We buy for a state network of research laboratories and will put this out to tender.
Our optics groups need motorised linear slides that lie on their benches and move instruments under computer control.

1. Two sizes, with 600 mm and 1,000 mm of usable travel. We need 200 of each a year, delivered in pairs.
2. Each lies flat and carries 50 kg, centred on its table, at 40 mm/s. At that speed it must also push 800 N along the travel, applied at the table's face.
3. It returns to a position within 0.01 mm.
4. Length over everything: at most 1,150 mm and 1,600 mm. Width with bench fixings: at most 250 mm. The table's face lies at most 85 mm above the bench. Payloads overhang, so nothing fixed may stand higher than that face.
5. Mass: at most 25 kg and 40 kg.
6. Our benches have M6 threads on a 25 mm grid. No new holes.
7. The table takes M6 screws at the corners of a 100 x 150 mm rectangle, and four M4 screws on circles of 50 and 90 mm. An overlong payload screw must not reach the drive.
8. Our controllers stay. They drive two-phase stepper motors at 24 to 48 V, up to 3 A a phase, supply 24 V for sensors, and have three sinking inputs to IEC 61131-2 type 3. Everything goes through one nine-pin D-sub cable with 4-40 UNC thumbscrews.
9. The slide reports a home position and both ends of travel. A broken wire to either end's sensor, or a lost sensor supply, must read as an end. A drive that runs on past an end must do no damage.
10. Both sizes can be moved by hand with the power off. The long one is often moved this way over its full travel.
11. The 600 mm size stands on open teaching benches: keep fingers off the turning joints between motor and drive. The 1,000 mm size stands in a fenced cell, where technicians want those joints in view.
12. Regreasing is done in place, with a grease gun whose coupler is 15 mm across. Wearing parts are standard sizes that we can tender again.

# The design

**800 N from a small motor**

The payload is easy: 50 kg is 500 N, or 125 N on each of four guide blocks. The push decides the drive. The controller fixes the motor type, so I start with what a 56 mm frame stepper gives: 1.7 N m holding, and perhaps half of that, 0.85 N m, at speed.

A toothed belt with 60 mm a turn would give 2π × 0.85 / 0.06 = 89 N, and each full step would be 0.3 mm. It would need a reducer. A ball screw of 5 mm lead needs 800 × 0.005 / (2π × 0.9) = 0.71 N m, and its full step is 0.025 mm. A 10 mm lead would halve the speed but need 1.41 N m, too near the 1.7 N m that the motor holds at standstill. So it is 5 mm, at 40 / 5 = 8 turns a second, or 480 rpm. At stall the motor pushes 2π × 1.7 × 0.9 / 0.005, about 1,900 N, and every part in line must survive that.

The long screw is the slender one. With a 13.2 mm root and 1,200 mm between bearing and nut, both taken as hinges, it buckles at π² × 206,000 × 1,490 / 1,200² = 2,100 N. An 11 mm root would buckle at about 1,000 N. On the same assumptions a 13.2 mm rod whirls near 1,100 rpm, more than twice our speed. A 16 mm screw is enough for both sizes.

Repeatability asks for no free play, so the nut is preloaded and two matched 7001 angular contact bearings hold the screw at the motor end. At the far end a 6000 bearing slides in its block. Warmed by 10 K, the 1,244 mm thread and the aluminium under it differ by 0.14 mm, which a second fixed bearing would turn into force.

**A low table over a long base**

Round shafts held only at their ends are simple, but a 20 mm shaft over 1,200 mm sags 5.6 mm under 250 N at its middle. Profile rails lie on the base along their whole length. I place two of size 20, 136 mm apart, with the screw between them. An 800 N push at the table's face acts 30 mm above the screw. On the short table, with blocks 78 mm apart, that adds 800 × 30 / 78 / 2 = 154 N a block. The total of about 280 N compares with a rating of 7.2 kN. The longer table has room for standard blocks of 17.8 kN.

The motor sits in line. With the axis 43 mm above the bench, its 56.4 mm body reaches from 14.8 to 71.2 mm. The table's face is at 73 mm, so payloads pass over the motor. Folding the motor back beside the base would save length that I don't need and add a belt.

The base is 180 mm wide and 20 mm thick, with two raised rail seats. In steel the long one alone would weigh 38 kg; in 6063-T6 it weighs 13 kg. Two hundred of each length use about 450 m of section a year, which justifies a die. The die forms the seats, the side grooves and a lipped cable groove underneath. Seats, shoulders and floor are then milled in one set-up. The two block types differ by 2 mm in height, so the seats are cut at 25 and 23 mm. Both tables then have the same height, and both stages share bearing blocks, nut housing and stops.

Holes through the base would have to match the bench grid. Loose toe clamps do so by sliding: their bolts stand 200 mm apart across the base, eight grid pitches, and their tongues press on the lower lip of the side groove. There are five pairs on the short base and seven on the long one.

**Bringing the screw parallel to the rails**

A preloaded nut on a misaligned screw binds near the bearings. The fixed block is located by two dowels. The far block's dowels run in slots across the travel, and its 5.8 mm holes let it shift 0.4 mm either way on M5 screws. The nut housing is tightened with the table at the motor end. The table is then wound to the far end, where the nut draws the loose block onto its own line, and that block is tightened last. In height, the blocks are paired by measurement, and a ground shim above the nut housing takes up the rest.

Thrust that friction cannot hold enters the table through a 4 mm key across the travel. Its keyway has 0.03 mm of clearance, which would show as lost motion if the joint slipped. Four M4 screws at 3 N m clamp with roughly 3 / (0.2 × 0.004) = 3.75 kN each; at a friction of 0.1 they hold 1,500 N, above the working push. At stall the key takes over. With the thickest shim it bears on 16 × 0.7 mm of the table, or 170 MPa, below the 240 MPa or so at which 6061-T6 yields.

Tables and motor brackets are milled from 6061-T6. The steel blocks, nut housing and stop fork are milled from C45 bar, bearing covers and stop posts are turned, and flags, switch plates and shims are laser-cut. At 200 to 800 a year none of these repays a casting tool. The one printed piece is a PA12 lid over the long stage's junction board.

**Where travel ends**

Home comes 3 mm inside the stroke. Inductive limit switches trip 2 mm outside it, and polyurethane buffers touch 12 mm outside. A stall puts 1,900 / (2 × 177) = 5.4 MPa on a pair of buffers. The guide blocks still have at least 4 mm of rail when the buffers touch.

All sensors sit on the base and steel flags move, so no lead flexes. The limit switches give 24 V while the way is clear; a broken core, blown fuse or lost supply then reads as an end. The stage has no pull-down resistors, because an open 0 V core would turn them into pull-ups. It relies on the controller's inputs instead. The far switch's lead returns in the groove under the base. A small board behind the D-sub plug distributes everything, sunk in the motor bracket.

The short stage's coupling has a bent sheet cover. Openings of 9 mm beside the bearing block would pass the sensor leads with ease, but ISO 13857 wants 80 mm between a slot of that width and a moving part, more than the cover is long. For 6 mm, 10 mm is enough. So the cover's front reaches down to 5 mm above the base, where a 3 mm lead still passes, and stands 5 mm before the block; across the corner between these two gaps it is 5.9 mm. The nearest way in, over the block's top, lies 7 mm above and 8 mm beyond the coupling, √(7² + 8²) = 10.6 mm from it. The near limit switch's lead needs 7.5 mm of height beside the rail seat, and the motor's lead a 7 mm window. These lie 37 and 21 mm from the coupling, and 20 mm is asked. The long stage's coupling stays open. For hand movement the motor's rear shaft carries a 27 mm knob on the short stage and a 48 mm wheel on the long one, which needs 200 turns for its stroke.

**Building and greasing it**

Dowels, rails and guide blocks go on first, then sensors. Caps close the rails' screw holes, which would otherwise collect dust. The screw is built up on the bench with its nut, housing and bearings and lowered in as a unit. Table, bracket, motor and leads follow. The table's screws are reached from above. Angled grease nipples stand on 10 mm extensions, clear of the table's edge. Leaning upward, they would put the gun where a payload overhangs, so they are turned outward to the stage's sides. A slight rise stays, for they start 6.5 mm above the rail and half of a 15 mm coupler is 7.5 mm. Turned to 25° above the level, the heads climb 0.3 mm a millimetre, and half of the tilted coupler takes 7.2 mm of height. Its nose, 5 mm out, then reaches down to 47 + 1.5 - 7.2 = 41.3 mm above the bench, and the rail ends at 40.5 mm. The back of a 40 mm long coupler reaches up to 47 + 13.5 + 7.2 = 67.7 mm, 5 mm under the table's face.

**Against the list**

- Travel: met, 600 and 1,000 mm, with 624 and 1,024 mm between buffers.
- Volume: the processes suit 200 pairs a year.
- 50 kg: met. 800 N at 40 mm/s: to be tested, above all at 24 V; the margin of 0.85 over 0.71 N m rests on an assumed torque at speed, and leaves out the drag of nut, bearings, seals and guides. Before release that drag must be added and compared with the motor's torque curve at 24 V; if the margin goes, the stage needs a motor with more torque at speed within 3 A. It may hold little more than the present 1.7 N m, or at stall it could buckle the long screw.
- Repeatability: to be tested.
- Length: met, 1,018 and 1,450 mm. Width: met, 224 mm. Height: met, 73 mm; the highest fixed part is the long bracket at 72 mm.
- Mass: met at the 20 and 28 kg I declare. My sum for the long stage is about 27.5 kg without its leads; it must still be weighed.
- Bench grid and the payload threads you list: met. These threads are blind, the M6 ones 9 mm deep. A few other grid places have no thread. Still open are the extra M6 holes over the nut housing, which go through to the shim, 11 mm down. An overlong screw there would press on the housing and could force the nut off its line, so these holes must become blind or be left out.
- Controller: met, at 2.8 A a phase, with three signals for its three inputs and one nine-pin plug with 4-40 posts.
- End signals: to be tested, fault by fault, on the first units. Overrun: to be tested at stall.
- Hand movement: possible on both stages, but not yet shown to be easy. The motor's detent torque and the drag must be worked out as a force at the rim, and the long stage's 200 turns tried. Its wheel has no crank; if the turns prove slow or tiring, it must get one that stays below the table's face.
- Guarding: met on the short stage as drawn, with gaps under 6 mm at 10.6 mm or more from the coupling, and wider ones of up to 7.5 mm at 21 mm or more. On the first units they are to be measured, in width and in distance to the coupling, for a 12 mm test finger wouldn't enter even 9 mm ones. The long one depends on its fence.
- Greasing: to be tested in place. By the sum above a 40 mm long coupler fits under an overhanging payload, but that length is my assumption, so the gun is to be tried under a wide payload, at the guide blocks and at the nut. Standard wearing parts: met for bearings, seals, rails and nut size; the screw's ends are machined to our drawing.

One limit remains. There is no brake, so the stages must lie flat.

design.py (build123d, millimetres) builds the pieces and their assembly, and ends with product, the parts list, where each made piece names the folder of its shop programs. Its other words: bodies: what moves as one, the first standing still; joins: how the copies of a body hold; joints: a tree, each at 0 in the pose drawn; stops: copies that meet at the end of a range; couples: gears, screws, belts and cables; cables: drawn only; order: each copy with the way it comes from, and how far; show: about six seconds of the product at work; stands: false if it is held, hung or bolted down; mounted: what a wall, door or bench holds; carries: the load of its use; yearly: how many are made in a year; spec: the ratings, loads, sizes and flows of such a product; drives: what moves each axis; tools: tool points with their payload; unit: two parts of one bought reducer or screw; tolerances: datums, sizes and fits that matter, by piece. Part 1 of 3:

FILE: design.py
"""Motorised ball-screw linear stages of one family: 600 mm stroke in front, 1000 mm stroke behind it."""

import math
from dataclasses import dataclass
from functools import cache

from build123d import *


# Each stage has its own frame: x = 0 at the motor end of the base, y = 0 under the screw, z = 0 on the bench.


@dataclass(frozen=True)
class Stage:
    name: str
    origin: tuple
    length: float  # of the base
    stroke: float
    grams: float
    carriage: float  # length along the travel
    at: float
    feet: tuple  # the clamps slide to wherever the bench has a hole
    rail_screws: int
    rail_h: float
    guide_h: float  # rail's underside to the block's top
    guide_gap: float  # rail's underside to the block's underside
    guide_w: float
    guide_steel: float  # length of the block's steel body
    guide_l: float  # length over the end seals
    guide_x: float  # from the carriage's middle
    guide_holes: tuple  # along the block
    bracket_w: float
    bracket_z: tuple  # the motor plate's lower and upper edge

    @property
    def seat(self):
        return CARRIAGE_Z - self.guide_h

    @property
    def rail_l(self):
        return RAIL_PITCH * (self.rail_screws - 1) + 2 * RAIL_END

    @property
    def far_x(self):
        return self.length - FAR_L

    @property
    def travel(self):
        first = FIXED_X + FIXED_L + BUFFER_H + self.carriage / 2 - self.at
        return [first, first + self.stroke + 2 * RESERVE]


SHORT = Stage("Short", origin=(0, 0, 0), length=900, stroke=600, grams=20000, carriage=150, at=440, feet=tuple(range(50, 900, 200)), rail_screws=13, rail_h=15.5,
              guide_h=28, guide_gap=6, guide_w=42, guide_steel=29, guide_l=50, guide_x=39, guide_holes=(0,), bracket_w=173, bracket_z=(1, 71))
LONG = Stage("Long", origin=(-15, 410, 0), length=1330, stroke=1000, grams=28000, carriage=180, at=654, feet=(40, *range(265, 1330, 200)), rail_screws=21, rail_h=17.5,
             guide_h=30, guide_gap=4.6, guide_w=44, guide_steel=50.5, guide_l=77.5, guide_x=45, guide_holes=(-18, 18), bracket_w=160, bracket_z=(12, 72))
STAGES = (SHORT, LONG)

AXIS_Z = 43  # screw and motor
LEAD = 5
RESERVE, TRIP = 12, 2  # past each end of the stroke: to the buffers, and to where the limit switch trips
PAYLOAD_KG = 50
EDGE = 0.4  # broken edges
LEAD_IN = 0.5  # at bores and spigots

# Metric coarse screws: pitch, tap drill, clearance hole, counterbore
PITCH = {3: 0.5, 4: 0.7, 5: 0.8, 6: 1}
CORE = {3: 2.5, 4: 3.3, 5: 4.2, 6: 5}
CLEAR = {3: 3.4, 4: 4.5, 5: 5.5, 6: 6.6}
SINK = {3: 6, 4: 8, 5: 9.5, 6: 11}
WASHER_T = {3: 0.5, 4: 0.8}
POINT = 140  # carbide drills
UNDER_TAP = 3  # pitches drilled past a blind thread

# Base: one extrusion for both lengths
BASE_W, BASE_T = 180, 20
BASE_R = 0.6  # the die's corners
SLOT_Z, SLOT_DEPTH = (6, 13), 5  # side grooves for the foot clamps
RIB_Y, RIB_TOP = (55, 80), 26.5  # rail seats; each keeps a shoulder for its rail, and the near rail is the master
GROOVE_W, GROOVE_DEPTH = 4, 5  # under the base, for the far switch's lead
GROOVE_MOUTH, GROOVE_LIP = 2.6, 1  # the lead is pushed in past the lips and stays
WAY_W, WAY_L, WAY_X = 6, 16, 28  # slots that take this lead down and up again
BASE_BAND, BASE_PARALLEL = 0.05, 0.02  # seats, shoulders and floor: plus or minus over the whole length, and parallel to each other
DOWEL_ZONE, FAR_DOWEL_ZONE = 0.03, 0.12  # places of the dowel holes; the far pair may stray together, for the far block slides across on them until it is tightened
BASE_THREAD_Z = 10.5  # where the threads in the base end

# Foot clamp, for M6 bench bolts on a 25 mm breadboard grid
FOOT_Y, FOOT_L, FOOT_H = 100, 45, 20
FOOT_OUT, FOOT_IN, FOOT_SINK = 12, 9.5, 7
TONGUE_L, TONGUE_T = 5, 6  # bears on the lower lip of the side groove, and misses the groove if the clamp lies upside down
HEEL_W, HEEL_H = 4, 1  # so that the bolt's force goes to the tongue

# Profile rails, size 20 (ISO 12090)
RAIL_Y, RAIL_X = 68, 82
RAIL_W, RAIL_WAIST, RAIL_PITCH, RAIL_END = 20, 14.6, 60, 23  # the rails run 4 or more past the blocks when the buffers touch
RAIL_HOLE, RAIL_SINK = 6, 8.5
SHOULDER_Y = RAIL_Y - RAIL_W / 2
GUIDE_ACROSS, GUIDE_THREAD, GUIDE_SEAL, GUIDE_PLAY = 32, 6, 2.5, 0.15
GUIDE_BAND, GUIDE_RELIEF = 8, 1  # the standard block's sides are ground along the top, and set back below
NIPPLE_DROP, NIPPLE_THREAD, NIPPLE_RISE = 6, 5.5, 25  # the heads are turned outward, under any payload, and up by these degrees to keep the gun's coupler off the rail
EXTENSION_L, EXTENSION_FLATS = 10, 8  # brings each block's angled nipple out from under the carriage, for a grease gun's coupler of 15
CAP_D, CAP_T = 9.54, 2.4

# Carriage: M6 on the 25 mm breadboard grid, M4 on circles of 50 and 90
CARRIAGE_W, CARRIAGE_T, CARRIAGE_Z = 180, 20, 53
CARRIAGE_CORNER = 1
GRID, SMALL_CIRCLES, SHORT_CORNER_HOLE = 25, (50, 90), 62.5
USER_THREAD = {6: 9, 4: 6}  # how far a payload's screw may go into any hole; none opens onto the ball screw
CHANNEL_W, CHANNEL_H, BAY_R = 57, 5, 6  # over the screw
BAY_H, SEAT_H = 11, 9  # the channel is deeper at stop fork and nut flange, and at the nut housing
LEDGE_W, LEDGE_H = 6, 2  # reference edge for the master rail's blocks
CARRIAGE_SINK = {4: 4.5, 5: 5.2}
ROOF, HOUSING_ROOF = [CARRIAGE_Z + h - AXIS_Z for h in (BAY_H, SEAT_H)]  # above the screw's axis

# Ball screw 16 x 5 with a DIN 69051 form B nut
SCREW_D, SHOULDER_X = 16, 70
BALL_D, SCREW_ROOT_D = 3.175, 13.2  # balls of 1/8 inch
JOURNAL_D, JOURNAL_L, JOURNAL_THREAD = 12, 40, 12  # both journals are ground h5, and the inner rings push on
DRIVE_D, DRIVE_L = 10, 15
TAIL_D, TAIL_L, TAIL_SHOULDER_D = 10, 11, 13
CLIP_D, CLIP_T, CLIP_SLOT = 9.6, 1, 1.1  # DIN 471
NUT_D, NUT_L, NUT_FLANGE, NUT_FLANGE_T, NUT_FLATS, NUT_CIRCLE = 28, 50, 48, 10, 40, 38
NUT_SCREW_ANGLES, OIL_ANGLE, OIL_FLAT = (45, 135, 225, 315), -22.5, 23.5  # the stop posts' studs take the flange's other two holes

# Nut housing
HOUSING_L, HOUSING_W, HOUSING_Z, HOUSING_CORNER = 34, 50, (-20, 18), 3
HOUSING_INSET = 20  # from the carriage's far end to the flange face, from which the places along the housing count
HOUSING_HOLES_X, HOUSING_HOLES_Y = (11, 26), 19
HOUSING_THREAD, HOUSING_TOP_THREAD = 11.5, 10
KEY_X, KEY_W, KEY_L = 12.5, 4, 20  # DIN 6885 A; it lies across the travel and takes the thrust to the carriage
KEY_SUNK, KEYWAY_L, KEYWAY_DEPTH, KEYWAY_PLAY = 1.5, 22, 2.5, 0.03  # in the carriage's longer keyway the nut finds the screw's line
SHIM_T, SHIM_W, SHIM_R, SHIM_PLAY = HOUSING_ROOF - HOUSING_Z[1], 56, 4, 0.4

# Stop fork, posts and buffers
FORK_T, FORK_W, FORK_DROP, FORK_ARCH = 18, 48, 5, 20
FORK_HOLES_X, FORK_HOLES_Y, FORK_THREAD = 6, 15, 9
BUFFER_D, BUFFER_H, BUFFER_STUD, BUFFER_PLATE, BUFFER_THREAD = 15, 8, 8, 1, 9.5  # a stalled motor puts 5.4 MPa on a pair, which gives 1 mm
FORK_BUFFER_AT = (17.5, 2.5)
POST_FLATS, POST_L, POST_STUD = 12, 26.5, 20
POST_RELIEF_D, POST_RELIEF_W, POST_CHAMFER = 3.8, 2, 0.6

# Switch flags, with heights from the screw's axis; each keeps its sensor covered right up to the buffers
FLAG_T, FLAG_R = 1.5, 1.5
FLAG_HOLE_Y, FLAG_HOLE_Z, FLAG_THREAD = 18, 8, 6
TAB_Y, TAB_ROOT_Z, TAB_ARM_Z = (26, 38), -6, 7  # the tabs pass 2 above the switches
HOME_FLAG_TOP, LIMIT_FLAG_TOP, FLAG_ARCH = 14, 19, 22
VANE_L, VANE_Z, VANE_SHOULDER = 22, -14.5, 12  # home comes 5 before the near limit

# Bearing blocks
BLOCK_W, BLOCK_TOP, BLOCK_CHAMFER = 56, 20, 11
BLOCK_FOOT = AXIS_Z - BASE_T
BLOCK_HOLES_Y, BLOCK_SEAT = 21, -1  # the screws' heads bear just under the axis
FIXED_X, FIXED_L, FIXED_HOLES_X = 42, 30, (7, 23)
FAR_L, FAR_INSET = 20, 4
TOP_HOLE_X, TOP_HOLE_D, TOP_HOLE_DEPTH = 6, 3, 2.5  # in the fixed block's top
DOWEL_D, DOWEL_L, DOWEL_DEPTH = 4, 12, 7
FIXED_DOWEL_Y, FAR_DOWEL_Y, DOWEL_SLOT_L = 23, 12, 6  # the fixed block takes its pins in a round hole and a slot, the far block in two slots across the travel
FAR_CLEAR = 5.8  # ISO 273 coarse: the far block shifts 0.4 either way on its screws, to set the ball screw parallel to the master rail
FAR_HOLE_ZONE, FAR_THREAD_ZONE = 0.15, 0.3  # places of these holes, and of their threads in the base: they leave 0.17 of that shift, and 0.05 is needed
BLOCK_MATCH = 0.01  # the two blocks of a stage are paired by the measured heights of their bores
DOWEL_PRESS, DOWEL_SLIP = 0.03, 0.03  # tight in the base, sliding in blocks, bracket and carriage
DOWEL_SOCKET = DOWEL_L - DOWEL_DEPTH + 1
BEARING_W, PAIR_D, FAR_BEARING_D = 8, 28, 26  # bearings 7001 and 6000
LIP_D, SEAL_D, SEAL_W, SEAL_DEPTH = 22, 24, 4, 7
SPACER_D, SPACER_L, SPACER_BORE, SPACER_CHAMFER = 16, 8, 12.02, 0.3
COVER_D, COVER_FLATS, COVER_L, COVER_SPIGOT = 44, 36, 8, 4
COVER_GAP, COVER_FIT = 0.8, 0.04  # the spigot clamps the outer rings; a matched pair 0.5 short, and 0.05 on seat and spigot, still leave a gap of 0.2
COVER_HOLES, COVER_THREAD, COVER_SEAL_DEPTH, COUNTERSINK = 25, 7.5, 5, 6.8
PAIR_DEPTH = COVER_SPIGOT + 2 * BEARING_W
LOCK_FLATS, LOCK_T = 19, 8

# Stepper motor, NEMA 23
MOTOR_S, MOTOR_L, MOTOR_HOLES, MOTOR_PILOT, MOTOR_PILOT_H = 56.4, 76, 47.14, 38.1, 1.6
MOTOR_FLANGE, MOTOR_FRONT, MOTOR_REAR, MOTOR_CORNER, MOTOR_FLUTE = 5, 12, 13, 4, 4.8
SHAFT_D, SHAFT_L, SHAFT_REAR, SHAFT_FLAT, ROTOR_D = 8, 21, 20, 3.5, 38
MOTOR_LEAD_AT = (-69, -16)  # where its lead leaves the rear cap, from the flange and from the axis
HOLDING_NM, SCREW_EFFICIENCY, SPEED = 1.7, 0.9, 40
COUPLING_X, COUPLING_D, COUPLING_L, HUB_L, DISC_GAP = -3, 26, 32, 11, 2.5
CLAMP_R, CLAMP_INSET, CLAMP_SEAT = 8.5, HUB_L / 2, 3.5  # the coupling's screws

# Motor brackets
PLATE_T, PILOT_BORE, PLATE_CORNER = 12, 38.15, 3
PLATE_SLOPE = (26, 5)  # the short plate's top falls away at each end
LUG_L, LUG_Y, LUG_TOP, LUG_HOLES_X = 34, (59, 80), 42, (9, 27)
LUG_DOWEL = (sum(LUG_HOLES_X) / 2, -sum(LUG_Y) / 2)  # in a slot under the near lug, it puts the motor on the screw's line
SCREW_SEAT_Z = 32  # under the heads of the rail and lug screws
EAR_Z, EAR_THREAD = (20, 60), 8  # the coupling cover's screws, two a side
DSUB_Y, DSUB_Z, DSUB_POSTS, DSUB_WALL = 46, 48, 25, 1.5  # DE-9 to IEC 60807-3, mounted from behind
DSUB_CUT, DSUB_CUT_R = (11, 20), 3
DSUB_POCKET_W, DSUB_HOLE, DSUB_H = 16, 3.2, 7  # the plug's height is from its flange to the board
POCKET_DEPTH, POCKET_PLAY = 7, 0.5  # the junction board lies sunk in the plate, so that no wall stands beside the coupling
LEAD_WINDOW, LEAD_WINDOW_R, LEAD_WINDOW_AT = (16, 7), 3, (38, 24)  # passes the motor's lead with its plug on

# Coupling cover of the short stage
HOOD_L, HOOD_T, HOOD_R = 37, 1.5, 1.5
HOOD_HEM_Z, HOOD_APRON, HOOD_ARCH = 27.5, (96, 25), 28  # clear of ribs, leads and lock nut; between the ribs the apron leaves 5 above the base, to keep fingers out
HOOD_SEAM, HOOD_HOLE = 0.5, 5  # the holes take up the bends' scatter
HOOD_EAR_Z = 12  # each side reaches down past the base's end, for its lower screw

# Knob and handwheel on the motor's rear shaft
KNOB_GAP, KNOB_BORE, KNOB_HUB_D, SET_SCREW_L = 2, 19, 18, 5
KNOB_D, KNOB_HUB_L, KNOB_L, KNOB_SCREW_Z = 27, 10, 28, 5
WHEEL_D, WHEEL_HUB_L, WHEEL_L, WHEEL_SCREW_Z = 48, 2, 30, 10
WHEEL_THREAD_R, KNOB_CHAMFER = 12, 1

# Sensors
SWITCH_L, SWITCH_W, SWITCH_H, SWITCH_HOLES, SWITCH_SINK = 25, 12, 9, (13, 21), 3.5
SWITCH_Y, SWITCH_NOSE, SWITCH_LEAD_Z = 32, 101, 4  # far enough out for the nut housing to pass
FAR_SWITCH_NOSE = 52  # from the base's far end
HOME_X, HOME_Y, HOME_HOLES, HOME_FOOT, HOME_H = 91, -27, 19, 3.5, 15.5

# Each limit switch sits on a slotted plate, by which its trip point is set 3 either way
SLIDE_W, SLIDE_T, SLIDE_R = 21, 3, 1.5
SLIDE_SCREW_Y, SLIDE_SCREW_PITCH, SLIDE_ADJUST = 10, 9, 3
SWITCH_POINT = SWITCH_W / 2 - 2.5  # from the nose: a tab is sensed 2.5 before the middle of the face
HOME_TAB_L = FIXED_X + FIXED_L + BUFFER_H + FORK_T + RESERVE - TRIP - SWITCH_NOSE + SWITCH_POINT
LIMIT_TAB_L = FAR_L + BUFFER_H + POST_L + FLAG_T + RESERVE - TRIP - FAR_SWITCH_NOSE + SWITCH_POINT

# Leads and their clips
SENSOR_LEAD_D, MOTOR_LEAD_D = 3, 4
PCLIP_W, PCLIP_T, PCLIP_LEG = 10, 1.2, 8  # the band, and from the lead's side to the screw
HOME_CLIP_AT, MOTOR_CLIP_AT = (28, -15), (14, 37)

# Junction board behind the D-sub plug, whose middle is its origin
BOARD_X, BOARD_H, BOARD_T, BOARD_R, BOARD_HOLE = (-15.5, 11.5), 35, 1.6, 5, 3.2
MOTOR_SOCKET_AT = (-9, 0)
SENSOR_SOCKETS_X, SENSOR_SOCKETS_PITCH = 8, 9  # on the side away from the coupling
SENSOR_SOCKETS_AT = [(SENSOR_SOCKETS_X, k * SENSOR_SOCKETS_PITCH) for k in (-1, 0, 1)]  # home, near limit, far limit
MOTOR_SOCKET, SENSOR_SOCKET = (5.75, 12.4, 7), (4.5, 7.9, 6)  # JST XH and PH: across, along, high
MOTOR_PLUG_H, SENSOR_PLUG_H = 9.8, 8
LAMP_AT = (-5.8, 14.2)

# Board cover of the long stage, which has no coupling cover: a flat lid in the pocket's mouth
CASE_ROOM, CASE_WALL, CASE_RIM, CASE_EDGE = 2.5, 1.5, 1, 1  # the room is over the board; the rim hangs into the pocket
CASE_BOSS_D, CASE_BOSS_H, CASE_PLAY, CASE_LAMP_D = 7, 5, 0.5, 2

UP = (Align.CENTER, Align.CENTER, Align.MIN)
DOWN = (Align.CENTER, Align.CENTER, Align.MAX)
BOTH = (-1, 1)


# ---------------------------------------------------------------- shared features


def turned(*outline):
    """A body of revolution about z from (radius, z) corners."""
    with BuildPart() as body:
        with BuildSketch(Plane.XZ):
            with BuildLine():
                Polyline(*outline, close=True)
            make_face()
        revolve(axis=Axis.Z)
    return body.part


def point(d):
    return d / 2 / math.tan(math.radians(POINT / 2))


def drilled_depth(m, thread):
    return thread + UNDER_TAP * PITCH[m]


@cache
def tapped(m, thread):
    """A blind tapped hole that goes down from z = 0."""
    depth = drilled_depth(m, thread)
    return turned((0, 0), (m / 2, 0), (m / 2, -thread), (CORE[m] / 2, -thread), (CORE[m] / 2, -depth), (0, -depth - point(CORE[m])))


@cache
def reamed(d, depth):
    """A blind dowel hole that goes down from z = 0; the drill runs 1 deeper than the reamer."""
    core = DOWEL_D - 0.2
    return turned((0, 0), (d / 2 + 0.3, 0), (d / 2, -0.3), (d / 2, -depth), (core / 2, -depth), (core / 2, -depth - 1), (0, -depth - 1 - point(core)))


def blind_slot(length, width, depth):
    """It lies along x and goes down from z = 0, with a lead-in."""
    with BuildPart() as slot:
        with BuildSketch():
            SlotOverall(length, width)
        extrude(amount=-depth)
        with BuildSketch():
            SlotOverall(length + 0.6, width + 0.6)
        extrude(amount=-0.3, taper=45)
    return slot.part


def dowel_slot():
    return blind_slot(DOWEL_SLOT_L, DOWEL_D + DOWEL_SLIP, DOWEL_SOCKET)


def mouth(d):
    """The lead-in of a bore that goes down from z = 0."""
    return turned((0, 0), (d / 2 + LEAD_IN, 0), (d / 2, -LEAD_IN), (0, -LEAD_IN))


def rounded(corners):
    """A face from corners (u, v) or (u, v, radius)."""
    with BuildSketch() as face:
        Polygon(*[c[:2] for c in corners], align=None)
        for u, v, radius in (c for c in corners if len(c) > 2):
            fillet(face.vertices().sort_by_distance((u, v, 0))[0], radius)
    return face.sketch


def bend(r, t):
    """The section of a square bend, in the first quadrant about its centre."""
    with BuildSketch() as quarter:
        Circle(r + t)
        Circle(r, mode=Mode.SUBTRACT)
        Rectangle(r + t, r + t, align=Align.MIN, mode=Mode.INTERSECT)
    return quarter.sketch


def arch(width, drop):
    """A slot that is round above the origin and open below."""
    with BuildSketch() as slot:
        Circle(width / 2)
        Rectangle(width, drop, align=(Align.CENTER, Align.MAX))
    return slot.sketch


def forward(x, y=0, z=0):
    """A place whose z looks along the travel, away from the motor; its y is up."""
    return Plane((x, y, z), x_dir=(0, 1, 0), z_dir=(1, 0, 0)).location


def backward(x, y=0, z=0):
    return Plane((x, y, z), x_dir=(0, -1, 0), z_dir=(-1, 0, 0)).location


def sideways(x, y, z):
    """A place whose z looks outward, to the side on which y lies."""
    return Plane((x, y, z), x_dir=(1, 0, 0), z_dir=(0, math.copysign(1, y), 0)).location


def square(side):
    return [(u * side / 2, v * side / 2) for u, v in ((-1, -1), (1, -1), (1, 1), (-1, 1))]


def polar(radius, degrees):
    return radius * math.cos(math.radians(degrees)), radius * math.sin(math.radians(degrees))


# ---------------------------------------------------------------- hole patterns


def rail_holes(stage):
    return [(RAIL_X + RAIL_END + k * RAIL_PITCH, side * RAIL_Y) for side in BOTH for k in range(stage.rail_screws)[::-side]]


LUG_HOLES = [(x, side * sum(LUG_Y) / 2) for side in BOTH for x in LUG_HOLES_X]
FIXED_HOLES = [(x, side * BLOCK_HOLES_Y) for side in BOTH for x in FIXED_HOLES_X]
FAR_HOLES = [(FAR_L / 2, side * BLOCK_HOLES_Y) for side in BOTH]
FIXED_DOWELS = [(FIXED_L / 2, side * FIXED_DOWEL_Y) for side in BOTH]
FAR_DOWELS = [(FAR_L / 2, side * FAR_DOWEL_Y) for side in BOTH]
HOUSING_HOLES = [(x, side * HOUSING_HOLES_Y) for side in BOTH for x in HOUSING_HOLES_X]
FORK_HOLES = [(FORK_HOLES_X, side * FORK_HOLES_Y) for side in BOTH]
FORK_DOWEL_X = FORK_T / 2
NUT_SCREW_HOLES = [polar(NUT_CIRCLE / 2, a) for a in NUT_SCREW_ANGLES]
POST_HOLES = [(side * NUT_CIRCLE / 2, 0) for side in BOTH]
NUT_HOLES = NUT_SCREW_HOLES + POST_HOLES
LIMIT_FLAG_HOLES = [(y, z) for y, z in NUT_HOLES if z >= 0]
BUFFER_HOLES = [(side * FORK_BUFFER_AT[0], FORK_BUFFER_AT[1]) for side in BOTH]
FLAG_HOLES = [(side * FLAG_HOLE_Y, FLAG_HOLE_Z) for side in BOTH]
SLIDE_SCREWS_X = [(SWITCH_L + side * SLIDE_SCREW_PITCH) / 2 for side in BOTH]
SLIDE_SLOT = (SWITCH_L / 2, SLIDE_SCREW_Y, SLIDE_SCREW_PITCH + 2 * SLIDE_ADJUST + CLEAR[3], CLEAR[3])  # middle, length and width
HOME_SCREWS = [(HOME_X, HOME_Y + side * HOME_HOLES / 2) for side in BOTH]
PCLIP_HOLES = [(HOME_CLIP_AT[0] - SENSOR_LEAD_D / 2 - PCLIP_LEG, HOME_CLIP_AT[1]), (MOTOR_CLIP_AT[0], MOTOR_CLIP_AT[1] + MOTOR_LEAD_D / 2 + PCLIP_LEG)]
DSUB_HOLES = [(0, side * DSUB_POSTS / 2) for side in BOTH]
POCKET_AT, POCKET_R = (DSUB_Y + sum(BOARD_X) / 2, DSUB_Z), BOARD_R + POCKET_PLAY
POCKET = (BOARD_X[1] - BOARD_X[0] + 2 * POCKET_PLAY, BOARD_H + 2 * POCKET_PLAY)
DSUB_POCKET = (DSUB_POCKET_W, POCKET[1])
BOARD_SEAT_X = DSUB_WALL - PLATE_T + DSUB_H


def block_holes(stage):
    return [(FIXED_X + x, y) for x, y in FIXED_HOLES] + [(stage.far_x + x, y) for x, y in FAR_HOLES]


def dowel_holes(stage):
    """Height of the face, and places: under the bearing blocks, and under the motor bracket."""
    blocks = [(FIXED_X + x, y) for x, y in FIXED_DOWELS] + [(stage.far_x + x, y) for x, y in FAR_DOWELS]
    return [(BASE_T, blocks), (stage.seat, [LUG_DOWEL])]


def along_switches(stage, xs, y=0):
    """Places on the base, from the nose of each limit switch."""
    return [(SWITCH_NOSE - x, SWITCH_Y + y) for x in xs] + [(stage.length - FAR_SWITCH_NOSE + x, SWITCH_Y + y) for x in xs]


def slide_holes(stage):
    return along_switches(stage, SLIDE_SCREWS_X, SLIDE_SCREW_Y)


def base_threads(stage):
    """Size, height of the face, and places."""
    return [(5, stage.seat, rail_holes(stage) + LUG_HOLES), (5, BASE_T, block_holes(stage)), (4, BASE_T, PCLIP_HOLES), (3, BASE_T, slide_holes(stage) + HOME_SCREWS)]


def cable_ways(stage):
    return [(WAY_X, SWITCH_Y), (stage.length - FAR_SWITCH_NOSE + SWITCH_L + SLIDE_ADJUST + 1 + WAY_L / 2, SWITCH_Y)]


def guide_places(stage):
    """The four blocks, from the carriage's middle."""
    return [(end * stage.guide_x, side * RAIL_Y) for side in BOTH for end in BOTH]


def guide_holes(stage):
    return [(x, side * GUIDE_ACROSS / 2) for x in stage.guide_holes for side in BOTH]


def housing_x(stage):
    """The nut housing's flange face, from the carriage's middle."""
    return stage.carriage / 2 - HOUSING_INSET


def bays(stage):
    """The channel's deeper parts, for fork, housing and flange: the carriage's end at which each is open, where it stops, and its depth."""
    end = stage.carriage / 2
    return [(-end, FORK_T + 1 - end, BAY_H), (end, housing_x(stage) - HOUSING_L - 1.5, SEAT_H), (end, housing_x(stage) - 1, BAY_H)]


def carriage_screws(stage):
    """Counterbored holes by screw size: M5 into the blocks, M4 into nut housing and fork."""
    return {5: [(x + u, y + v) for x, y in guide_places(stage) for u, v in guide_holes(stage)],
            4: [(housing_x(stage) - x, y) for x, y in HOUSING_HOLES] + [(x - stage.carriage / 2, y) for x, y in FORK_HOLES]}


def carriage_threads(stage):
    """The user's tapped holes by size."""
    left_out = [(GRID, GRID)] if stage is SHORT else [(GRID, 2 * GRID), (0, 3 * GRID), (GRID, 3 * GRID)]
    grid = [(i * GRID, j * GRID) for i in range(-2, 3) for j in range(-3, 4)[::1 if i % 2 else -1]]
    corners = square(2 * SHORT_CORNER_HOLE if stage is SHORT else 6 * GRID)
    return {6: [(x, y) for x, y in grid if (abs(x), abs(y)) not in left_out] + corners,
            4: [polar(d / 2, a) for d in SMALL_CIRCLES for a in range(45, 360, 90)]}


def over_shim(stage, hole):
    """Such a hole goes through; the shim closes it, 2 beyond the longest screw."""
    return 0 < housing_x(stage) - hole[0] < HOUSING_L and abs(hole[1]) < SHIM_W / 2


# ---------------------------------------------------------------- made pieces


def base_section(seat, floor=BASE_T, under=0):
    """Corners (y, z, radius) of the base; the extrusion has the same with stock on seats, floor and underside."""
    def flank(side):
        y, root = side * BASE_W / 2, side * (BASE_W / 2 - SLOT_DEPTH)
        return [(y, under), (y, SLOT_Z[0], BASE_R), (root, SLOT_Z[0], BASE_R), (root, SLOT_Z[1], BASE_R), (y, SLOT_Z[1], BASE_R), (y, BASE_T, BASE_R), (side * RIB_Y[1], BASE_T, BASE_R)]

    def groove(side):
        lip, wall = SWITCH_Y + side * GROOVE_MOUTH / 2, SWITCH_Y + side * GROOVE_W / 2
        return [(lip, under), (lip, GROOVE_LIP, BASE_R), (wall, 2 * GROOVE_LIP, BASE_R), (wall, GROOVE_DEPTH, BASE_R)]

    def rib(side):
        step = [(side * SHOULDER_Y, seat), (side * SHOULDER_Y, RIB_TOP)] if seat < RIB_TOP else []
        return [(side * RIB_Y[1], seat), *step, (side * RIB_Y[0], RIB_TOP, BASE_R), (side * RIB_Y[0], floor)]

    return [*groove(-1), *groove(1)[::-1], *flank(1), *rib(1), *rib(-1)[::-1], *flank(-1)[::-1]]


def base(stage):
    with BuildPart() as part:
        with BuildSketch(Plane.YZ):
            add(rounded(base_section(stage.seat)))
        extrude(amount=stage.length)
        for m, top, holes in base_threads(stage):
            with Locations(*[(x, y, top) for x, y in holes]):
                add(tapped(m, top - BASE_THREAD_Z), mode=Mode.SUBTRACT)
        with Locations(*[(x, y, top) for top, holes in dowel_holes(stage) for x, y in holes]):
            add(reamed(DOWEL_D - DOWEL_PRESS, DOWEL_DEPTH), mode=Mode.SUBTRACT)
        with BuildSketch():
            with Locations(*cable_ways(stage)):
                SlotOverall(WAY_L, WAY_W)
        extrude(amount=BASE_T, mode=Mode.SUBTRACT)
    return part.part


def make_short_base():
    return base(SHORT)


def make_long_base():
    return base(LONG)


FOOT_SECTION = [(-FOOT_OUT, 0, BASE_R), (HEEL_W - FOOT_OUT, 0, BASE_R), (HEEL_W - FOOT_OUT + HEEL_H, HEEL_H, BASE_R), (FOOT_IN, HEEL_H, BASE_R), (FOOT_IN, SLOT_Z[0], BASE_R),
                (FOOT_IN + TONGUE_L, SLOT_Z[0], BASE_R), (FOOT_IN + TONGUE_L, SLOT_Z[0] + TONGUE_T, BASE_R), (FOOT_IN, SLOT_Z[0] + TONGUE_T, BASE_R), (FOOT_IN, FOOT_H, BASE_R), (-FOOT_OUT, FOOT_H, 1)]


def make_foot_clamp():
    with BuildPart() as part:
        with BuildSketch(Plane.YZ):
            add(rounded(FOOT_SECTION))
        extrude(amount=FOOT_L / 2, both=True)
        with Locations((0, 0, FOOT_H)):
            CounterBoreHole(CLEAR[6] / 2, SINK[6] / 2, FOOT_SINK)
    return part.part


def ledge_y(stage):
    return stage.guide_w / 2 - RAIL_Y


def carriage(stage):
    with BuildPart() as part:
        Box(stage.carriage, CARRIAGE_W, CARRIAGE_T, align=UP)
        chamfer(part.edges().filter_by(Axis.Z), CARRIAGE_CORNER)
        chamfer(part.edges().group_by(Axis.Z)[-1], EDGE)
        with Locations((0, ledge_y(stage) + LEDGE_W / 2, 0)):
            Box(stage.carriage, LEDGE_W, LEDGE_H, align=DOWN)
        Box(stage.carriage, CHANNEL_W, CHANNEL_H, align=UP, mode=Mode.SUBTRACT)
        for end, stop, depth in bays(stage):
            with BuildSketch():
                with Locations((end, 0)):
                    RectangleRounded(2 * abs(end - stop), CHANNEL_W, BAY_R)
            extrude(amount=depth, mode=Mode.SUBTRACT)
        with Locations(Location((housing_x(stage) - KEY_X, 0, SEAT_H), (180, 0, 90))):
            add(blind_slot(KEYWAY_L, KEY_W + KEYWAY_PLAY, KEYWAY_DEPTH), mode=Mode.SUBTRACT)
        with Locations(Location((FORK_DOWEL_X - stage.carriage / 2, 0, BAY_H), (180, 0, 0))):
            add(reamed(DOWEL_D + DOWEL_SLIP, DOWEL_SOCKET), mode=Mode.SUBTRACT)
        for m, holes in carriage_screws(stage).items():
            with Locations(*[(x, y, CARRIAGE_T) for x, y in holes]):
                CounterBoreHole(CLEAR[m] / 2, SINK[m] / 2, CARRIAGE_SINK[m], CARRIAGE_T)
        for m, holes in carriage_threads(stage).items():
            with Locations(*[(*h, CARRIAGE_T) for h in holes if not over_shim(stage, h)]):
                add(tapped(m, USER_THREAD[m]), mode=Mode.SUBTRACT)
            if through := [(*h, CARRIAGE_T) for h in holes if over_shim(stage, h)]:
                with Locations(*through):
                    Hole(m / 2, CARRIAGE_T)
    return part.part


def make_short_carriage():
    return carriage(SHORT)


def make_long_carriage():
    return carriage(LONG)


BLOCK_SECTION = [(-BLOCK_W / 2, -BLOCK_FOOT), (BLOCK_W / 2, -BLOCK_FOOT), (BLOCK_W / 2, BLOCK_TOP - BLOCK_CHAMFER), (BLOCK_W / 2 - BLOCK_CHAMFER, BLOCK_TOP),
                 (BLOCK_CHAMFER - BLOCK_W / 2, BLOCK_TOP), (-BLOCK_W / 2, BLOCK_TOP - BLOCK_CHAMFER)]


def bearing_block(length, holes, clear):
    """What both blocks share. The origin lies on the screw's axis, in the face toward the motor."""
    with BuildPart() as part:
        with BuildSketch(Plane.YZ):
            add(rounded(BLOCK_SECTION))
        extrude(amount=length)
        with Locations(*[(x, y, BLOCK_TOP) for x, y in holes]):
            CounterBoreHole(clear / 2, SINK[5] / 2, BLOCK_TOP - BLOCK_SEAT)
    return part.part


def under_block(x, y):
    """A place in a block's underside, whose x lies across the travel."""
    return Location((x, y, -BLOCK_FOOT), (180, 0, 90))


def make_fixed_block():
    with BuildPart() as part:
        add(bearing_block(FIXED_L, FIXED_HOLES, CLEAR[5]))
        with Locations(under_block(*FIXED_DOWELS[0])):
            add(reamed(DOWEL_D + DOWEL_SLIP, DOWEL_SOCKET), mode=Mode.SUBTRACT)
        with Locations(under_block(*FIXED_DOWELS[1])):
            add(dowel_slot(), mode=Mode.SUBTRACT)
        with Locations(backward(0)):
            CounterBoreHole(LIP_D / 2, PAIR_D / 2, PAIR_DEPTH)  # H7 for two 7001 bearings
            add(mouth(PAIR_D), mode=Mode.SUBTRACT)
            with Locations(*square(COVER_HOLES)):
                add(tapped(3, COVER_THREAD), mode=Mode.SUBTRACT)
        with Locations(forward(FIXED_L)):
            Cylinder(SEAL_D / 2, SEAL_DEPTH, align=DOWN, mode=Mode.SUBTRACT)
            add(mouth(SEAL_D), mode=Mode.SUBTRACT)
        with Locations((TOP_HOLE_X, 0, BLOCK_TOP)):
            add(turned((0, 0), (TOP_HOLE_D / 2, 0), (TOP_HOLE_D / 2, -TOP_HOLE_DEPTH), (0, -TOP_HOLE_DEPTH - point(TOP_HOLE_D))), mode=Mode.SUBTRACT)
    return part.part


def make_far_block():
    """Its dowels keep it square and back it against the buffers; across the travel it follows the nut, and its screws then hold it there."""
    with BuildPart() as part:
        add(bearing_block(FAR_L, FAR_HOLES, FAR_CLEAR))
        with Locations(*[under_block(*at) for at in FAR_DOWELS]):
            add(dowel_slot(), mode=Mode.SUBTRACT)
        with Locations(backward(0), forward(FAR_L)):
            Hole(FAR_BEARING_D / 2)  # H7; the 6000 bearing slides in it as the screw warms
            add(mouth(FAR_BEARING_D), mode=Mode.SUBTRACT)
    return part.part


COVER_FLANGE = COVER_L - COVER_SPIGOT - COVER_GAP


def make_bearing_cover():
    spigot = (PAIR_D - COVER_FIT) / 2
    with BuildPart() as part:
        add(turned((SEAL_D / 2 + LEAD_IN, 0), (COVER_D / 2 - EDGE, 0), (COVER_D / 2, EDGE), (COVER_D / 2, COVER_FLANGE), (spigot, COVER_FLANGE), (spigot, COVER_L - LEAD_IN),
                   (spigot - LEAD_IN, COVER_L), (LIP_D / 2, COVER_L), (LIP_D / 2, COVER_SEAL_DEPTH), (SEAL_D / 2, COVER_SEAL_DEPTH), (SEAL_D / 2, LEAD_IN)))
        Box(COVER_FLATS, COVER_FLATS, COVER_L, align=UP, mode=Mode.INTERSECT)
        with Locations(*[Location(hole, (180, 0, 0)) for hole in square(COVER_HOLES)]):
            CounterSinkHole(CLEAR[3] / 2, COUNTERSINK / 2, counter_sink_angle=90)
    return part.part


def make_bearing_spacer():
    with BuildPart() as part:
        Cylinder(SPACER_D / 2, SPACER_L, align=UP)
        chamfer(part.edges().filter_by(GeomType.CIRCLE), LEAD_IN)  # lets the seal's lip slip on
        Hole(SPACER_BORE / 2)
        chamfer(part.edges().filter_by(GeomType.CIRCLE).group_by(SortBy.RADIUS)[0], SPACER_CHAMFER)
    return part.part


HOUSING_SECTION = [(-HOUSING_W / 2, HOUSING_Z[1]), (-HOUSING_W / 2, HOUSING_Z[0], HOUSING_CORNER), (HOUSING_W / 2, HOUSING_Z[0], HOUSING_CORNER), (HOUSING_W / 2, HOUSING_Z[1])]


def make_nut_housing():
    """The origin lies on the screw's axis, in the flange face, which looks away from the motor."""
    with BuildPart() as part:
        with BuildSketch(Plane.YZ):
            add(rounded(HOUSING_SECTION))
            Circle(NUT_D / 2, mode=Mode.SUBTRACT)  # H7
        extrude(amount=HOUSING_L)
        with Locations(backward(0), forward(HOUSING_L)):
            add(mouth(NUT_D), mode=Mode.SUBTRACT)
        with Locations(*[backward(0, *hole) for hole in NUT_HOLES]):
            add(tapped(5, HOUSING_THREAD), mode=Mode.SUBTRACT)
        with Locations(*[(x, y, HOUSING_Z[1]) for x, y in HOUSING_HOLES]):
            add(tapped(4, HOUSING_TOP_THREAD), mode=Mode.SUBTRACT)
        with BuildSketch(Plane.XY.offset(HOUSING_Z[1])):
            with Locations((KEY_X, 0)):
                SlotOverall(KEY_L, KEY_W, rotation=90)
        extrude(amount=-KEY_SUNK, mode=Mode.SUBTRACT)
    return part.part


SHIM_OUTLINE = [(x, y, SHIM_R) for x, y in ((0, -SHIM_W / 2), (HOUSING_L, -SHIM_W / 2), (HOUSING_L, SHIM_W / 2), (0, SHIM_W / 2))]


def make_housing_shim():
    """Ground from 0.7 to 1.3 in steps of 0.02; the grade puts the nut at the mean height of the screw's two ends. The key holds it in place."""
    with BuildPart() as part:
        with BuildSketch():
            add(rounded(SHIM_OUTLINE))
            with Locations(*HOUSING_HOLES):
                Circle(CLEAR[4] / 2, mode=Mode.SUBTRACT)
            with Locations((KEY_X, 0)):
                SlotOverall(KEY_L + SHIM_PLAY, KEY_W + SHIM_PLAY, rotation=90, mode=Mode.SUBTRACT)
        extrude(amount=SHIM_T)
    return part.part


def make_stop_fork():
    """Its dowel takes the thrust of a stalled motor; the screws only hold it up."""
    with BuildPart() as part:
        with BuildSketch(Plane.YZ):
            with Locations((0, -FORK_DROP)):
                Rectangle(FORK_W, FORK_DROP + ROOF, align=(Align.CENTER, Align.MIN))
            add(arch(FORK_ARCH, FORK_DROP), mode=Mode.SUBTRACT)
        extrude(amount=FORK_T)
        with Locations(*[backward(0, *hole) for hole in BUFFER_HOLES]):
            add(tapped(4, BUFFER_THREAD), mode=Mode.SUBTRACT)
        with Locations(*[forward(FORK_T, *hole) for hole in FLAG_HOLES]):
            add(tapped(3, FLAG_THREAD), mode=Mode.SUBTRACT)
        with Locations(*[(x, y, ROOF) for x, y in FORK_HOLES]):
            add(tapped(4, FORK_THREAD), mode=Mode.SUBTRACT)
        with Locations((FORK_DOWEL_X, 0, ROOF)):
            add(reamed(DOWEL_D, DOWEL_DEPTH), mode=Mode.SUBTRACT)  # H7; the pin is shut in by the carriage
    return part.part


def make_stop_post():
    """Its stud is one of the nut's six screws."""
    r, c = POST_FLATS / 2, POST_CHAMFER
    with BuildPart() as part:
        add(turned((0, -POST_STUD), (5 / 2 - c, -POST_STUD), (5 / 2, c - POST_STUD), (5 / 2, -POST_RELIEF_W), (POST_RELIEF_D / 2, -POST_RELIEF_W), (POST_RELIEF_D / 2, 0), (r - 0.1, 0),
                   (r + 1.1, 1.2), (r + 1.1, POST_L - 1.2), (r - 0.1, POST_L), (0, POST_L)))
        with BuildSketch():
            RegularPolygon(r, 6, major_radius=False)
        extrude(amount=POST_L, both=True, mode=Mode.INTERSECT)
        with Locations((0, 0, POST_L)):
            add(tapped(4, BUFFER_THREAD), mode=Mode.SUBTRACT)
    return part.part


def flag_back(left, top):
    """Corners (y, z) of a flag's back plate, with the arm that carries the limit switch's tab."""
    return [(left, -FORK_DROP), (TAB_Y[0], -FORK_DROP), (TAB_Y[0], TAB_ROOT_Z), (TAB_Y[1], TAB_ROOT_Z), (TAB_Y[1], TAB_ARM_Z, 2), (FORK_W / 2, TAB_ARM_Z, 1), (FORK_W / 2, top, 2), (left, top)]


def flag_tab(length, way):
    """The tab that passes over a limit switch, folded toward the motor (-1) or away from it (1)."""
    centre = FLAG_T + FLAG_R if way > 0 else -FLAG_R
    with BuildPart() as tab:
        with BuildSketch(Plane.XZ.offset(-TAB_Y[1])):
            with Locations((centre, TAB_ROOT_Z)):
                add(bend(FLAG_R, FLAG_T), rotation=180 if way > 0 else 270)
            with Locations(((centre + way * length) / 2, TAB_ROOT_Z - FLAG_R - FLAG_T / 2)):
                Rectangle(abs(way * length - centre), FLAG_T)
        extrude(amount=TAB_Y[1] - TAB_Y[0])
    return tab.part


VANE_ROOT_Y = HOME_Y + FLAG_T / 2 + FLAG_R
VANE_OUTLINE = [(-FLAG_R, HOME_FLAG_TOP), (-VANE_SHOULDER, HOME_FLAG_TOP, 2), (-VANE_L, 0, 2), (-VANE_L, VANE_Z, 1), (-FLAG_R - FLAG_T, VANE_Z, 1), (-FLAG_R - FLAG_T, -FORK_DROP), (-FLAG_R, -FORK_DROP)]


def make_home_flag():
    with BuildPart() as part:
        with BuildSketch(Plane.YZ):
            add(rounded(flag_back(VANE_ROOT_Y, HOME_FLAG_TOP)))
            add(arch(FLAG_ARCH, FORK_DROP), mode=Mode.SUBTRACT)
            with Locations(*FLAG_HOLES):
                Circle(CLEAR[3] / 2, mode=Mode.SUBTRACT)
        extrude(amount=FLAG_T)
        add(flag_tab(HOME_TAB_L, -1))
        with BuildSketch(Plane.XY.offset(-FORK_DROP)):
            with Locations((-FLAG_R, VANE_ROOT_Y)):
                add(bend(FLAG_R, FLAG_T), rotation=270)
        extrude(amount=FORK_DROP + HOME_FLAG_TOP)
        with BuildSketch(Plane.XZ.offset(-HOME_Y)):  # the vane that cuts the home sensor's beam
            add(rounded(VANE_OUTLINE))
        extrude(amount=FLAG_T / 2, both=True)
    return part.part


def make_limit_flag():
    with BuildPart() as part:
        with BuildSketch(Plane.YZ):
            add(rounded(flag_back(-FORK_W / 2, LIMIT_FLAG_TOP)))
            add(arch(FLAG_ARCH, FORK_DROP), mode=Mode.SUBTRACT)
            with Locations(*LIMIT_FLAG_HOLES):
                Circle(CLEAR[5] / 2, mode=Mode.SUBTRACT)
        extrude(amount=FLAG_T)
        add(flag_tab(LIMIT_TAB_L, 1))
    return part.part


SLIDE_OUTLINE = [(x, y - SWITCH_W / 2, SLIDE_R) for x, y in ((0, 0), (SWITCH_L, 0), (SWITCH_L, SLIDE_W), (0, SLIDE_W))]


def make_switch_plate():
    """The origin lies under the switch's nose. Turned over, the same plate serves the motor end."""
    with BuildPart() as part:
        with BuildSketch():
            add(rounded(SLIDE_OUTLINE))
            with Locations(*[(x, 0) for x in SWITCH_HOLES]):
                Circle(3 / 2, mode=Mode.SUBTRACT)
            with Locations(SLIDE_SLOT[:2]):
                SlotOverall(*SLIDE_SLOT[2:], mode=Mode.SUBTRACT)
        extrude(amount=SLIDE_T)
    return part.part


def plate_outline(stage):
    y, (low, top), c = stage.bracket_w / 2, stage.bracket_z, PLATE_CORNER
    half = [(y, low), (y, top - PLATE_SLOPE[1]), (y - PLATE_SLOPE[0], top)] if stage is SHORT else [(y - c, low), (y, low + c), (y, top - c), (y - c, top)]
    return half + [(-u, v) for u, v in half[::-1]]


def motor_bracket(stage):
    """The plate bears on the base's end, and its two lugs on the rail seats."""
    with BuildPart() as part:
        with BuildSketch(Plane.YZ):
            add(rounded(plate_outline(stage)))
            with Locations((0, AXIS_Z)):
                Circle(PILOT_BORE / 2, mode=Mode.SUBTRACT)  # NEMA 23 pilot and bolt square
                with Locations(*square(MOTOR_HOLES)):
                    Circle(4 / 2, mode=Mode.SUBTRACT)
            with Locations(LEAD_WINDOW_AT):
                RectangleRounded(*LEAD_WINDOW, LEAD_WINDOW_R, mode=Mode.SUBTRACT)
            with Locations((DSUB_Y, DSUB_Z)):
                RectangleRounded(*DSUB_CUT, DSUB_CUT_R, mode=Mode.SUBTRACT)
                with Locations(*DSUB_HOLES):
                    Circle(DSUB_HOLE / 2, mode=Mode.SUBTRACT)
        extrude(amount=-PLATE_T)
        with BuildSketch(Plane.YZ):
            with Locations(*[(side * sum(LUG_Y) / 2, stage.seat) for side in BOTH]):
                Rectangle(LUG_Y[1] - LUG_Y[0], LUG_TOP - stage.seat, align=(Align.CENTER, Align.MIN))
        extrude(amount=LUG_L)
        with BuildSketch(Plane.YZ):
            with Locations(POCKET_AT):
                RectangleRounded(*POCKET, POCKET_R)
        extrude(amount=-POCKET_DEPTH, mode=Mode.SUBTRACT)
        with BuildSketch(Plane.YZ):
            with Locations((DSUB_Y, DSUB_Z)):
                RectangleRounded(*DSUB_POCKET, POCKET_R)
        extrude(amount=DSUB_WALL - PLATE_T, mode=Mode.SUBTRACT)
        with Locations(backward(-PLATE_T, 0, AXIS_Z)):
            add(mouth(PILOT_BORE), mode=Mode.SUBTRACT)
        with Locations(*[(x, y, LUG_TOP) for x, y in LUG_HOLES]):
            Cylinder(SINK[5] / 2, LUG_TOP - SCREW_SEAT_Z, align=DOWN, mode=Mode.SUBTRACT)
            Cylinder(CLEAR[5] / 2, LUG_TOP - stage.seat, align=DOWN, mode=Mode.SUBTRACT)
        with Locations(Location((*LUG_DOWEL, stage.seat), (180, 0, 0))):
            add(dowel_slot(), mode=Mode.SUBTRACT)
        with Locations(*[sideways(-PLATE_T / 2, side * stage.bracket_w / 2, z) for side in BOTH for z in EAR_Z]):
            add(tapped(4, EAR_THREAD), mode=Mode.SUBTRACT)
    return part.part


def make_short_motor_bracket():
    return motor_bracket(SHORT)


def make_long_motor_bracket():
    return motor_bracket(LONG)


# Where the cover's bends begin
HOOD_X, HOOD_Y, HOOD_Z = HOOD_L - HOOD_T - HOOD_R, SHORT.bracket_w / 2 - HOOD_R, SHORT.bracket_z[1] - HOOD_T - HOOD_R
HOOD_SKIRT_Z = BASE_T + HOOD_SEAM
HOOD_SIDE = [(0, HOOD_Z), (0, HOOD_Z - HOOD_T), (-PLATE_T, HOOD_Z - HOOD_T, 1), (-PLATE_T, HOOD_EAR_Z, 1), (-HOOD_SEAM, HOOD_EAR_Z, 1), (-HOOD_SEAM, HOOD_SKIRT_Z),
             (HOOD_L, HOOD_SKIRT_Z, 1), (HOOD_L, HOOD_Z - HOOD_T, 1), (HOOD_X, HOOD_Z - HOOD_T), (HOOD_X, HOOD_Z)]
HOOD_HALF_FRONT = [(HOOD_Y, HOOD_Z), (HOOD_Y, HOOD_Z - HOOD_T), (SHORT.bracket_w / 2 - HOOD_SEAM, HOOD_Z - HOOD_T), (SHORT.bracket_w / 2 - HOOD_SEAM, HOOD_HEM_Z, 1),
                   (HOOD_APRON[0] / 2, HOOD_HEM_Z, 1), (HOOD_APRON[0] / 2, HOOD_APRON[1], 1), (HOOD_ARCH / 2, HOOD_APRON[1], 1), (HOOD_ARCH / 2, AXIS_Z + HOOD_ARCH / 2, 6)]
HOOD_FRONT = HOOD_HALF_FRONT + [(-y, *rest) for y, *rest in HOOD_HALF_FRONT[::-1]]


def make_coupling_cover():
    with BuildPart() as part:
        with BuildSketch(Plane.XZ.offset(HOOD_Y + HOOD_R)):
            add(rounded(HOOD_SIDE))
            with Locations(*[(-PLATE_T / 2, z) for z in EAR_Z]):
                Circle(HOOD_HOLE / 2, mode=Mode.SUBTRACT)
        extrude(amount=HOOD_T)
        with BuildSketch(Plane.YZ):
            with Locations((-HOOD_Y, HOOD_Z)):
                add(bend(HOOD_R, HOOD_T), rotation=90)
        extrude(amount=HOOD_X)
        mirror(about=Plane.XZ)
        with BuildSketch(Plane.XZ):
            with Locations((0, HOOD_Z + HOOD_R)):
                Rectangle(HOOD_X, HOOD_T, align=Align.MIN)
            with Locations((HOOD_X, HOOD_Z)):
                add(bend(HOOD_R, HOOD_T))
        extrude(amount=HOOD_Y, both=True)
        with BuildSketch(Plane.YZ.offset(HOOD_X + HOOD_R)):
            add(rounded(HOOD_FRONT))
        extrude(amount=HOOD_T)
    return part.part


def knob(d, hub_l, length, screw_z):
    c, depth = KNOB_CHAMFER, KNOB_BORE + 1
    with BuildPart() as part:
        add(turned((0, length), (d / 2 - c, length), (d / 2, length - c), (d / 2, hub_l + c), (d / 2 - c, hub_l), (KNOB_HUB_D / 2, hub_l), (KNOB_HUB_D / 2, EDGE), (KNOB_HUB_D / 2 - EDGE, 0),
                   (SHAFT_D / 2 + LEAD_IN, 0), (SHAFT_D / 2, LEAD_IN), (SHAFT_D / 2, KNOB_BORE), (SHAFT_D / 2 - 0.1, KNOB_BORE), (SHAFT_D / 2 - 0.1, depth), (0, depth + point(SHAFT_D - 0.2))))
        with Locations(Location((0, 0, screw_z), (-90, 0, 0))):  # the set screw bears on the shaft's flat
            Cylinder(4 / 2, d / 2, align=UP, mode=Mode.SUBTRACT)
            if screw_z > hub_l:
                with Locations((0, 0, WHEEL_THREAD_R)):
                    Cylinder(CLEAR[4] / 2, d / 2, align=UP, mode=Mode.SUBTRACT)
    return part.part


def make_knob():
    return knob(KNOB_D, KNOB_HUB_L, KNOB_L, KNOB_SCREW_Z)


def make_handwheel():
    return knob(WHEEL_D, WHEEL_HUB_L, WHEEL_L, WHEEL_SCREW_Z)


BOARD_OUTLINE = [(x, y, BOARD_R) for x, y in ((BOARD_X[0], -BOARD_H / 2), (BOARD_X[1], -BOARD_H / 2), (BOARD_X[1], BOARD_H / 2), (BOARD_X[0], BOARD_H / 2))]

def make_junction_board():
    with BuildPart() as part:
        with BuildSketch():
            add(rounded(BOARD_OUTLINE))
            with Locations(*DSUB_HOLES):
                Circle(BOARD_HOLE / 2, mode=Mode.SUBTRACT)
        extrude(amount=BOARD_T)
    return part.part


def make_board_cover():
    """The origin lies over the D-sub plug, in the board's face, on which the two bosses stand. The sockets fill the windows."""
    with BuildPart() as part:
        with BuildSketch(Plane.XY.offset(CASE_ROOM - CASE_RIM)):
            add(rounded(BOARD_OUTLINE))
        extrude(amount=CASE_RIM + CASE_WALL)
        chamfer(part.edges().group_by(Axis.Z)[-1], CASE_EDGE)
        with BuildSketch():
            add(rounded(BOARD_OUTLINE))
            offset(amount=-CASE_WALL)
        extrude(amount=CASE_ROOM, mode=Mode.SUBTRACT)
        with Locations(*DSUB_HOLES):
            Cylinder(CASE_BOSS_D / 2, CASE_BOSS_H, align=UP)
        with BuildSketch():
            with Locations(MOTOR_SOCKET_AT):
                Rectangle(MOTOR_SOCKET[0] + 2 * CASE_PLAY, MOTOR_SOCKET[1] + 2 * CASE_PLAY)
            with Locations((SENSOR_SOCKETS_X - SENSOR_SOCKET[0] / 2 - CASE_PLAY, 0)):
                Rectangle(2 * SENSOR_SOCKET[0], 2 * SENSOR_SOCKETS_PITCH + SENSOR_SOCKET[1] + 2 * CASE_PLAY, align=(Align.MIN, Align.CENTER))
            with Locations(*DSUB_HOLES):
                Circle(CLEAR[3] / 2)
            with Locations(LAMP_AT):
                Circle(CASE_LAMP_D / 2)
        extrude(amount=CASE_BOSS_H, mode=Mode.SUBTRACT)
    return part.part


# ---------------------------------------------------------------- bought pieces


def rail_bar(height, length, play=0):
    """The rail's section with its ball tracks, drawn along x."""
    w, n = RAIL_W / 2 + play, RAIL_WAIST / 2 + play
    with BuildPart() as bar:
        with BuildSketch(Plane.YZ):
            with BuildLine():
                Polyline((0, -play), (w, -play), (w, height * 0.45), (n, height * 0.58), (n, height * 0.68), (w, height * 0.8), (w, height * 0.95 + play), (w - height * 0.05, height + play), (0, height + play), close=True)
            make_face()
            mirror(about=Plane.YZ)
        extrude(amount=length / 2, both=True)
    return bar.part


def make_rail(stage):
    with BuildPart() as part:
        add(rail_bar(stage.rail_h, stage.rail_l))
        with Locations((0, 0, stage.rail_h)):
            with GridLocations(RAIL_PITCH, 1, stage.rail_screws, 1):
                CounterBoreHole(RAIL_HOLE / 2, SINK[5] / 2, RAIL_SINK)
    return part.part


def make_guide_block(stage):
    with BuildPart() as part:
        with Locations((0, 0, stage.guide_gap)):
            Box(stage.guide_steel, stage.guide_w, stage.guide_h - stage.guide_gap, align=UP)
        chamfer(part.edges().filter_by(Axis.X), LEAD_IN)
        if stage is LONG:
            with Locations(*[(0, side * stage.guide_w / 2, stage.guide_h - GUIDE_BAND) for side in BOTH]):
                Box(stage.guide_steel, 2 * GUIDE_RELIEF, stage.guide_h, align=DOWN, mode=Mode.SUBTRACT)
        add(rail_bar(stage.rail_h, stage.guide_l, GUIDE_PLAY), mode=Mode.SUBTRACT)
        with Locations(*[(x, y, stage.guide_h) for x, y in guide_holes(stage)]):
            Hole(5 / 2, GUIDE_THREAD)
    return part.part


def guide_ends(stage, start, end, inset):
    """A slice at each end of a block, with the grease port."""
    with BuildPart() as part:
        with BuildSketch(Plane.YZ.offset(start)):
            with Locations((0, stage.guide_gap)):
                RectangleRounded(stage.guide_w - 2 * inset, stage.guide_h - stage.guide_gap - inset, 1.5, align=(Align.CENTER, Align.MIN))
        extrude(amount=end - start)
        add(rail_bar(stage.rail_h, stage.guide_l, GUIDE_PLAY), mode=Mode.SUBTRACT)
        with Locations(forward(stage.guide_l / 2, 0, stage.guide_h - NIPPLE_DROP)):
            Cylinder(6 / 2, NIPPLE_THREAD + 2, align=DOWN, mode=Mode.SUBTRACT)
        mirror(about=Plane.YZ)
    return part.part


def make_guide_caps(stage):
    return guide_ends(stage, stage.guide_steel / 2, stage.guide_l / 2 - GUIDE_SEAL, 0.5)


def make_guide_seals(stage):
    return guide_ends(stage, stage.guide_l / 2 - GUIDE_SEAL, stage.guide_l / 2, 1)


def make_rail_cap():
    with BuildPart() as part:
        Cylinder(CAP_D / 2, CAP_T, align=DOWN)
        chamfer(part.edges().group_by(Axis.Z)[0], EDGE)
    return part.part


def grease_fitting(flats, body):
    """An M6 stud under a hexagon that stands on z = 0."""
    with BuildPart() as part:
        add(turned((0, -NIPPLE_THREAD), (2.4, -NIPPLE_THREAD), (3, 0.6 - NIPPLE_THREAD), (3, 0), (0, 0)))
        with BuildSketch():
            RegularPolygon(flats / 2, 6, major_radius=False, rotation=30)
        extrude(amount=body)
    return part.part


def nipple(body, elbow, lean, neck):
    """DIN 71412, M6: the head's axis leaves the thread's at the elbow, and leans toward +x."""
    with BuildPart() as part:
        add(grease_fitting(9, body))
        with Locations(Location((0, 0, elbow), (0, lean, 0)) * Pos(0, 0, neck)):
            add(turned((0, -neck), (3, -neck), (3, 0), (2.45, 1.4), (2.45, 2.8), (3.25, 3.8), (3.25, 4.9), (1.6, 7.5), (0, 7.5)))
        with Locations((0, 0, -NIPPLE_THREAD)):
            Cylinder(1.25, NIPPLE_THREAD + elbow, align=UP, mode=Mode.SUBTRACT)
    return part.part


def make_grease_nipple():
    return nipple(8, 4.5, 45, 5)


def make_nut_nipple():
    return nipple(12.5, 8, 90, 4.5)


def make_nipple_extension():
    with BuildPart() as part:
        add(grease_fitting(EXTENSION_FLATS, EXTENSION_L))
        with Locations((0, 0, EXTENSION_L)):
            Hole(6 / 2, NIPPLE_THREAD + 2)
            Hole(1.25)
    return part.part


def thread_l(stage):
    return stage.far_x + FAR_INSET - SHOULDER_X


@cache
def ball_track():
    """One lead of the right-hand ball thread."""
    r = (SCREW_ROOT_D + BALL_D) / 2
    with BuildPart() as groove:
        with BuildLine() as path:
            Helix(LEAD, LEAD, r)
        with BuildSketch(Plane.XZ):
            with Locations((r, 0)):
                Circle(BALL_D / 2)
        sweep(path=path.line, is_frenet=True)
    with BuildPart() as part:
        Cylinder(SCREW_D / 2, LEAD, align=UP, rotation=(0, 0, 90))
        for k in (-1, 0, 1):
            with Locations((0, 0, k * LEAD)):
                add(groove.part, mode=Mode.SUBTRACT)
    return part.solid()


def ball_thread(turns):
    lower, upper = ball_track().faces().filter_by(GeomType.PLANE).sort_by(Axis.Z)
    flanks = ball_track().faces().filter_by(GeomType.PLANE, reverse=True)
    return Solid(Shell([lower, *[Pos(0, 0, k * LEAD) * face for k in range(turns) for face in flanks], Pos(0, 0, (turns - 1) * LEAD) * upper]))
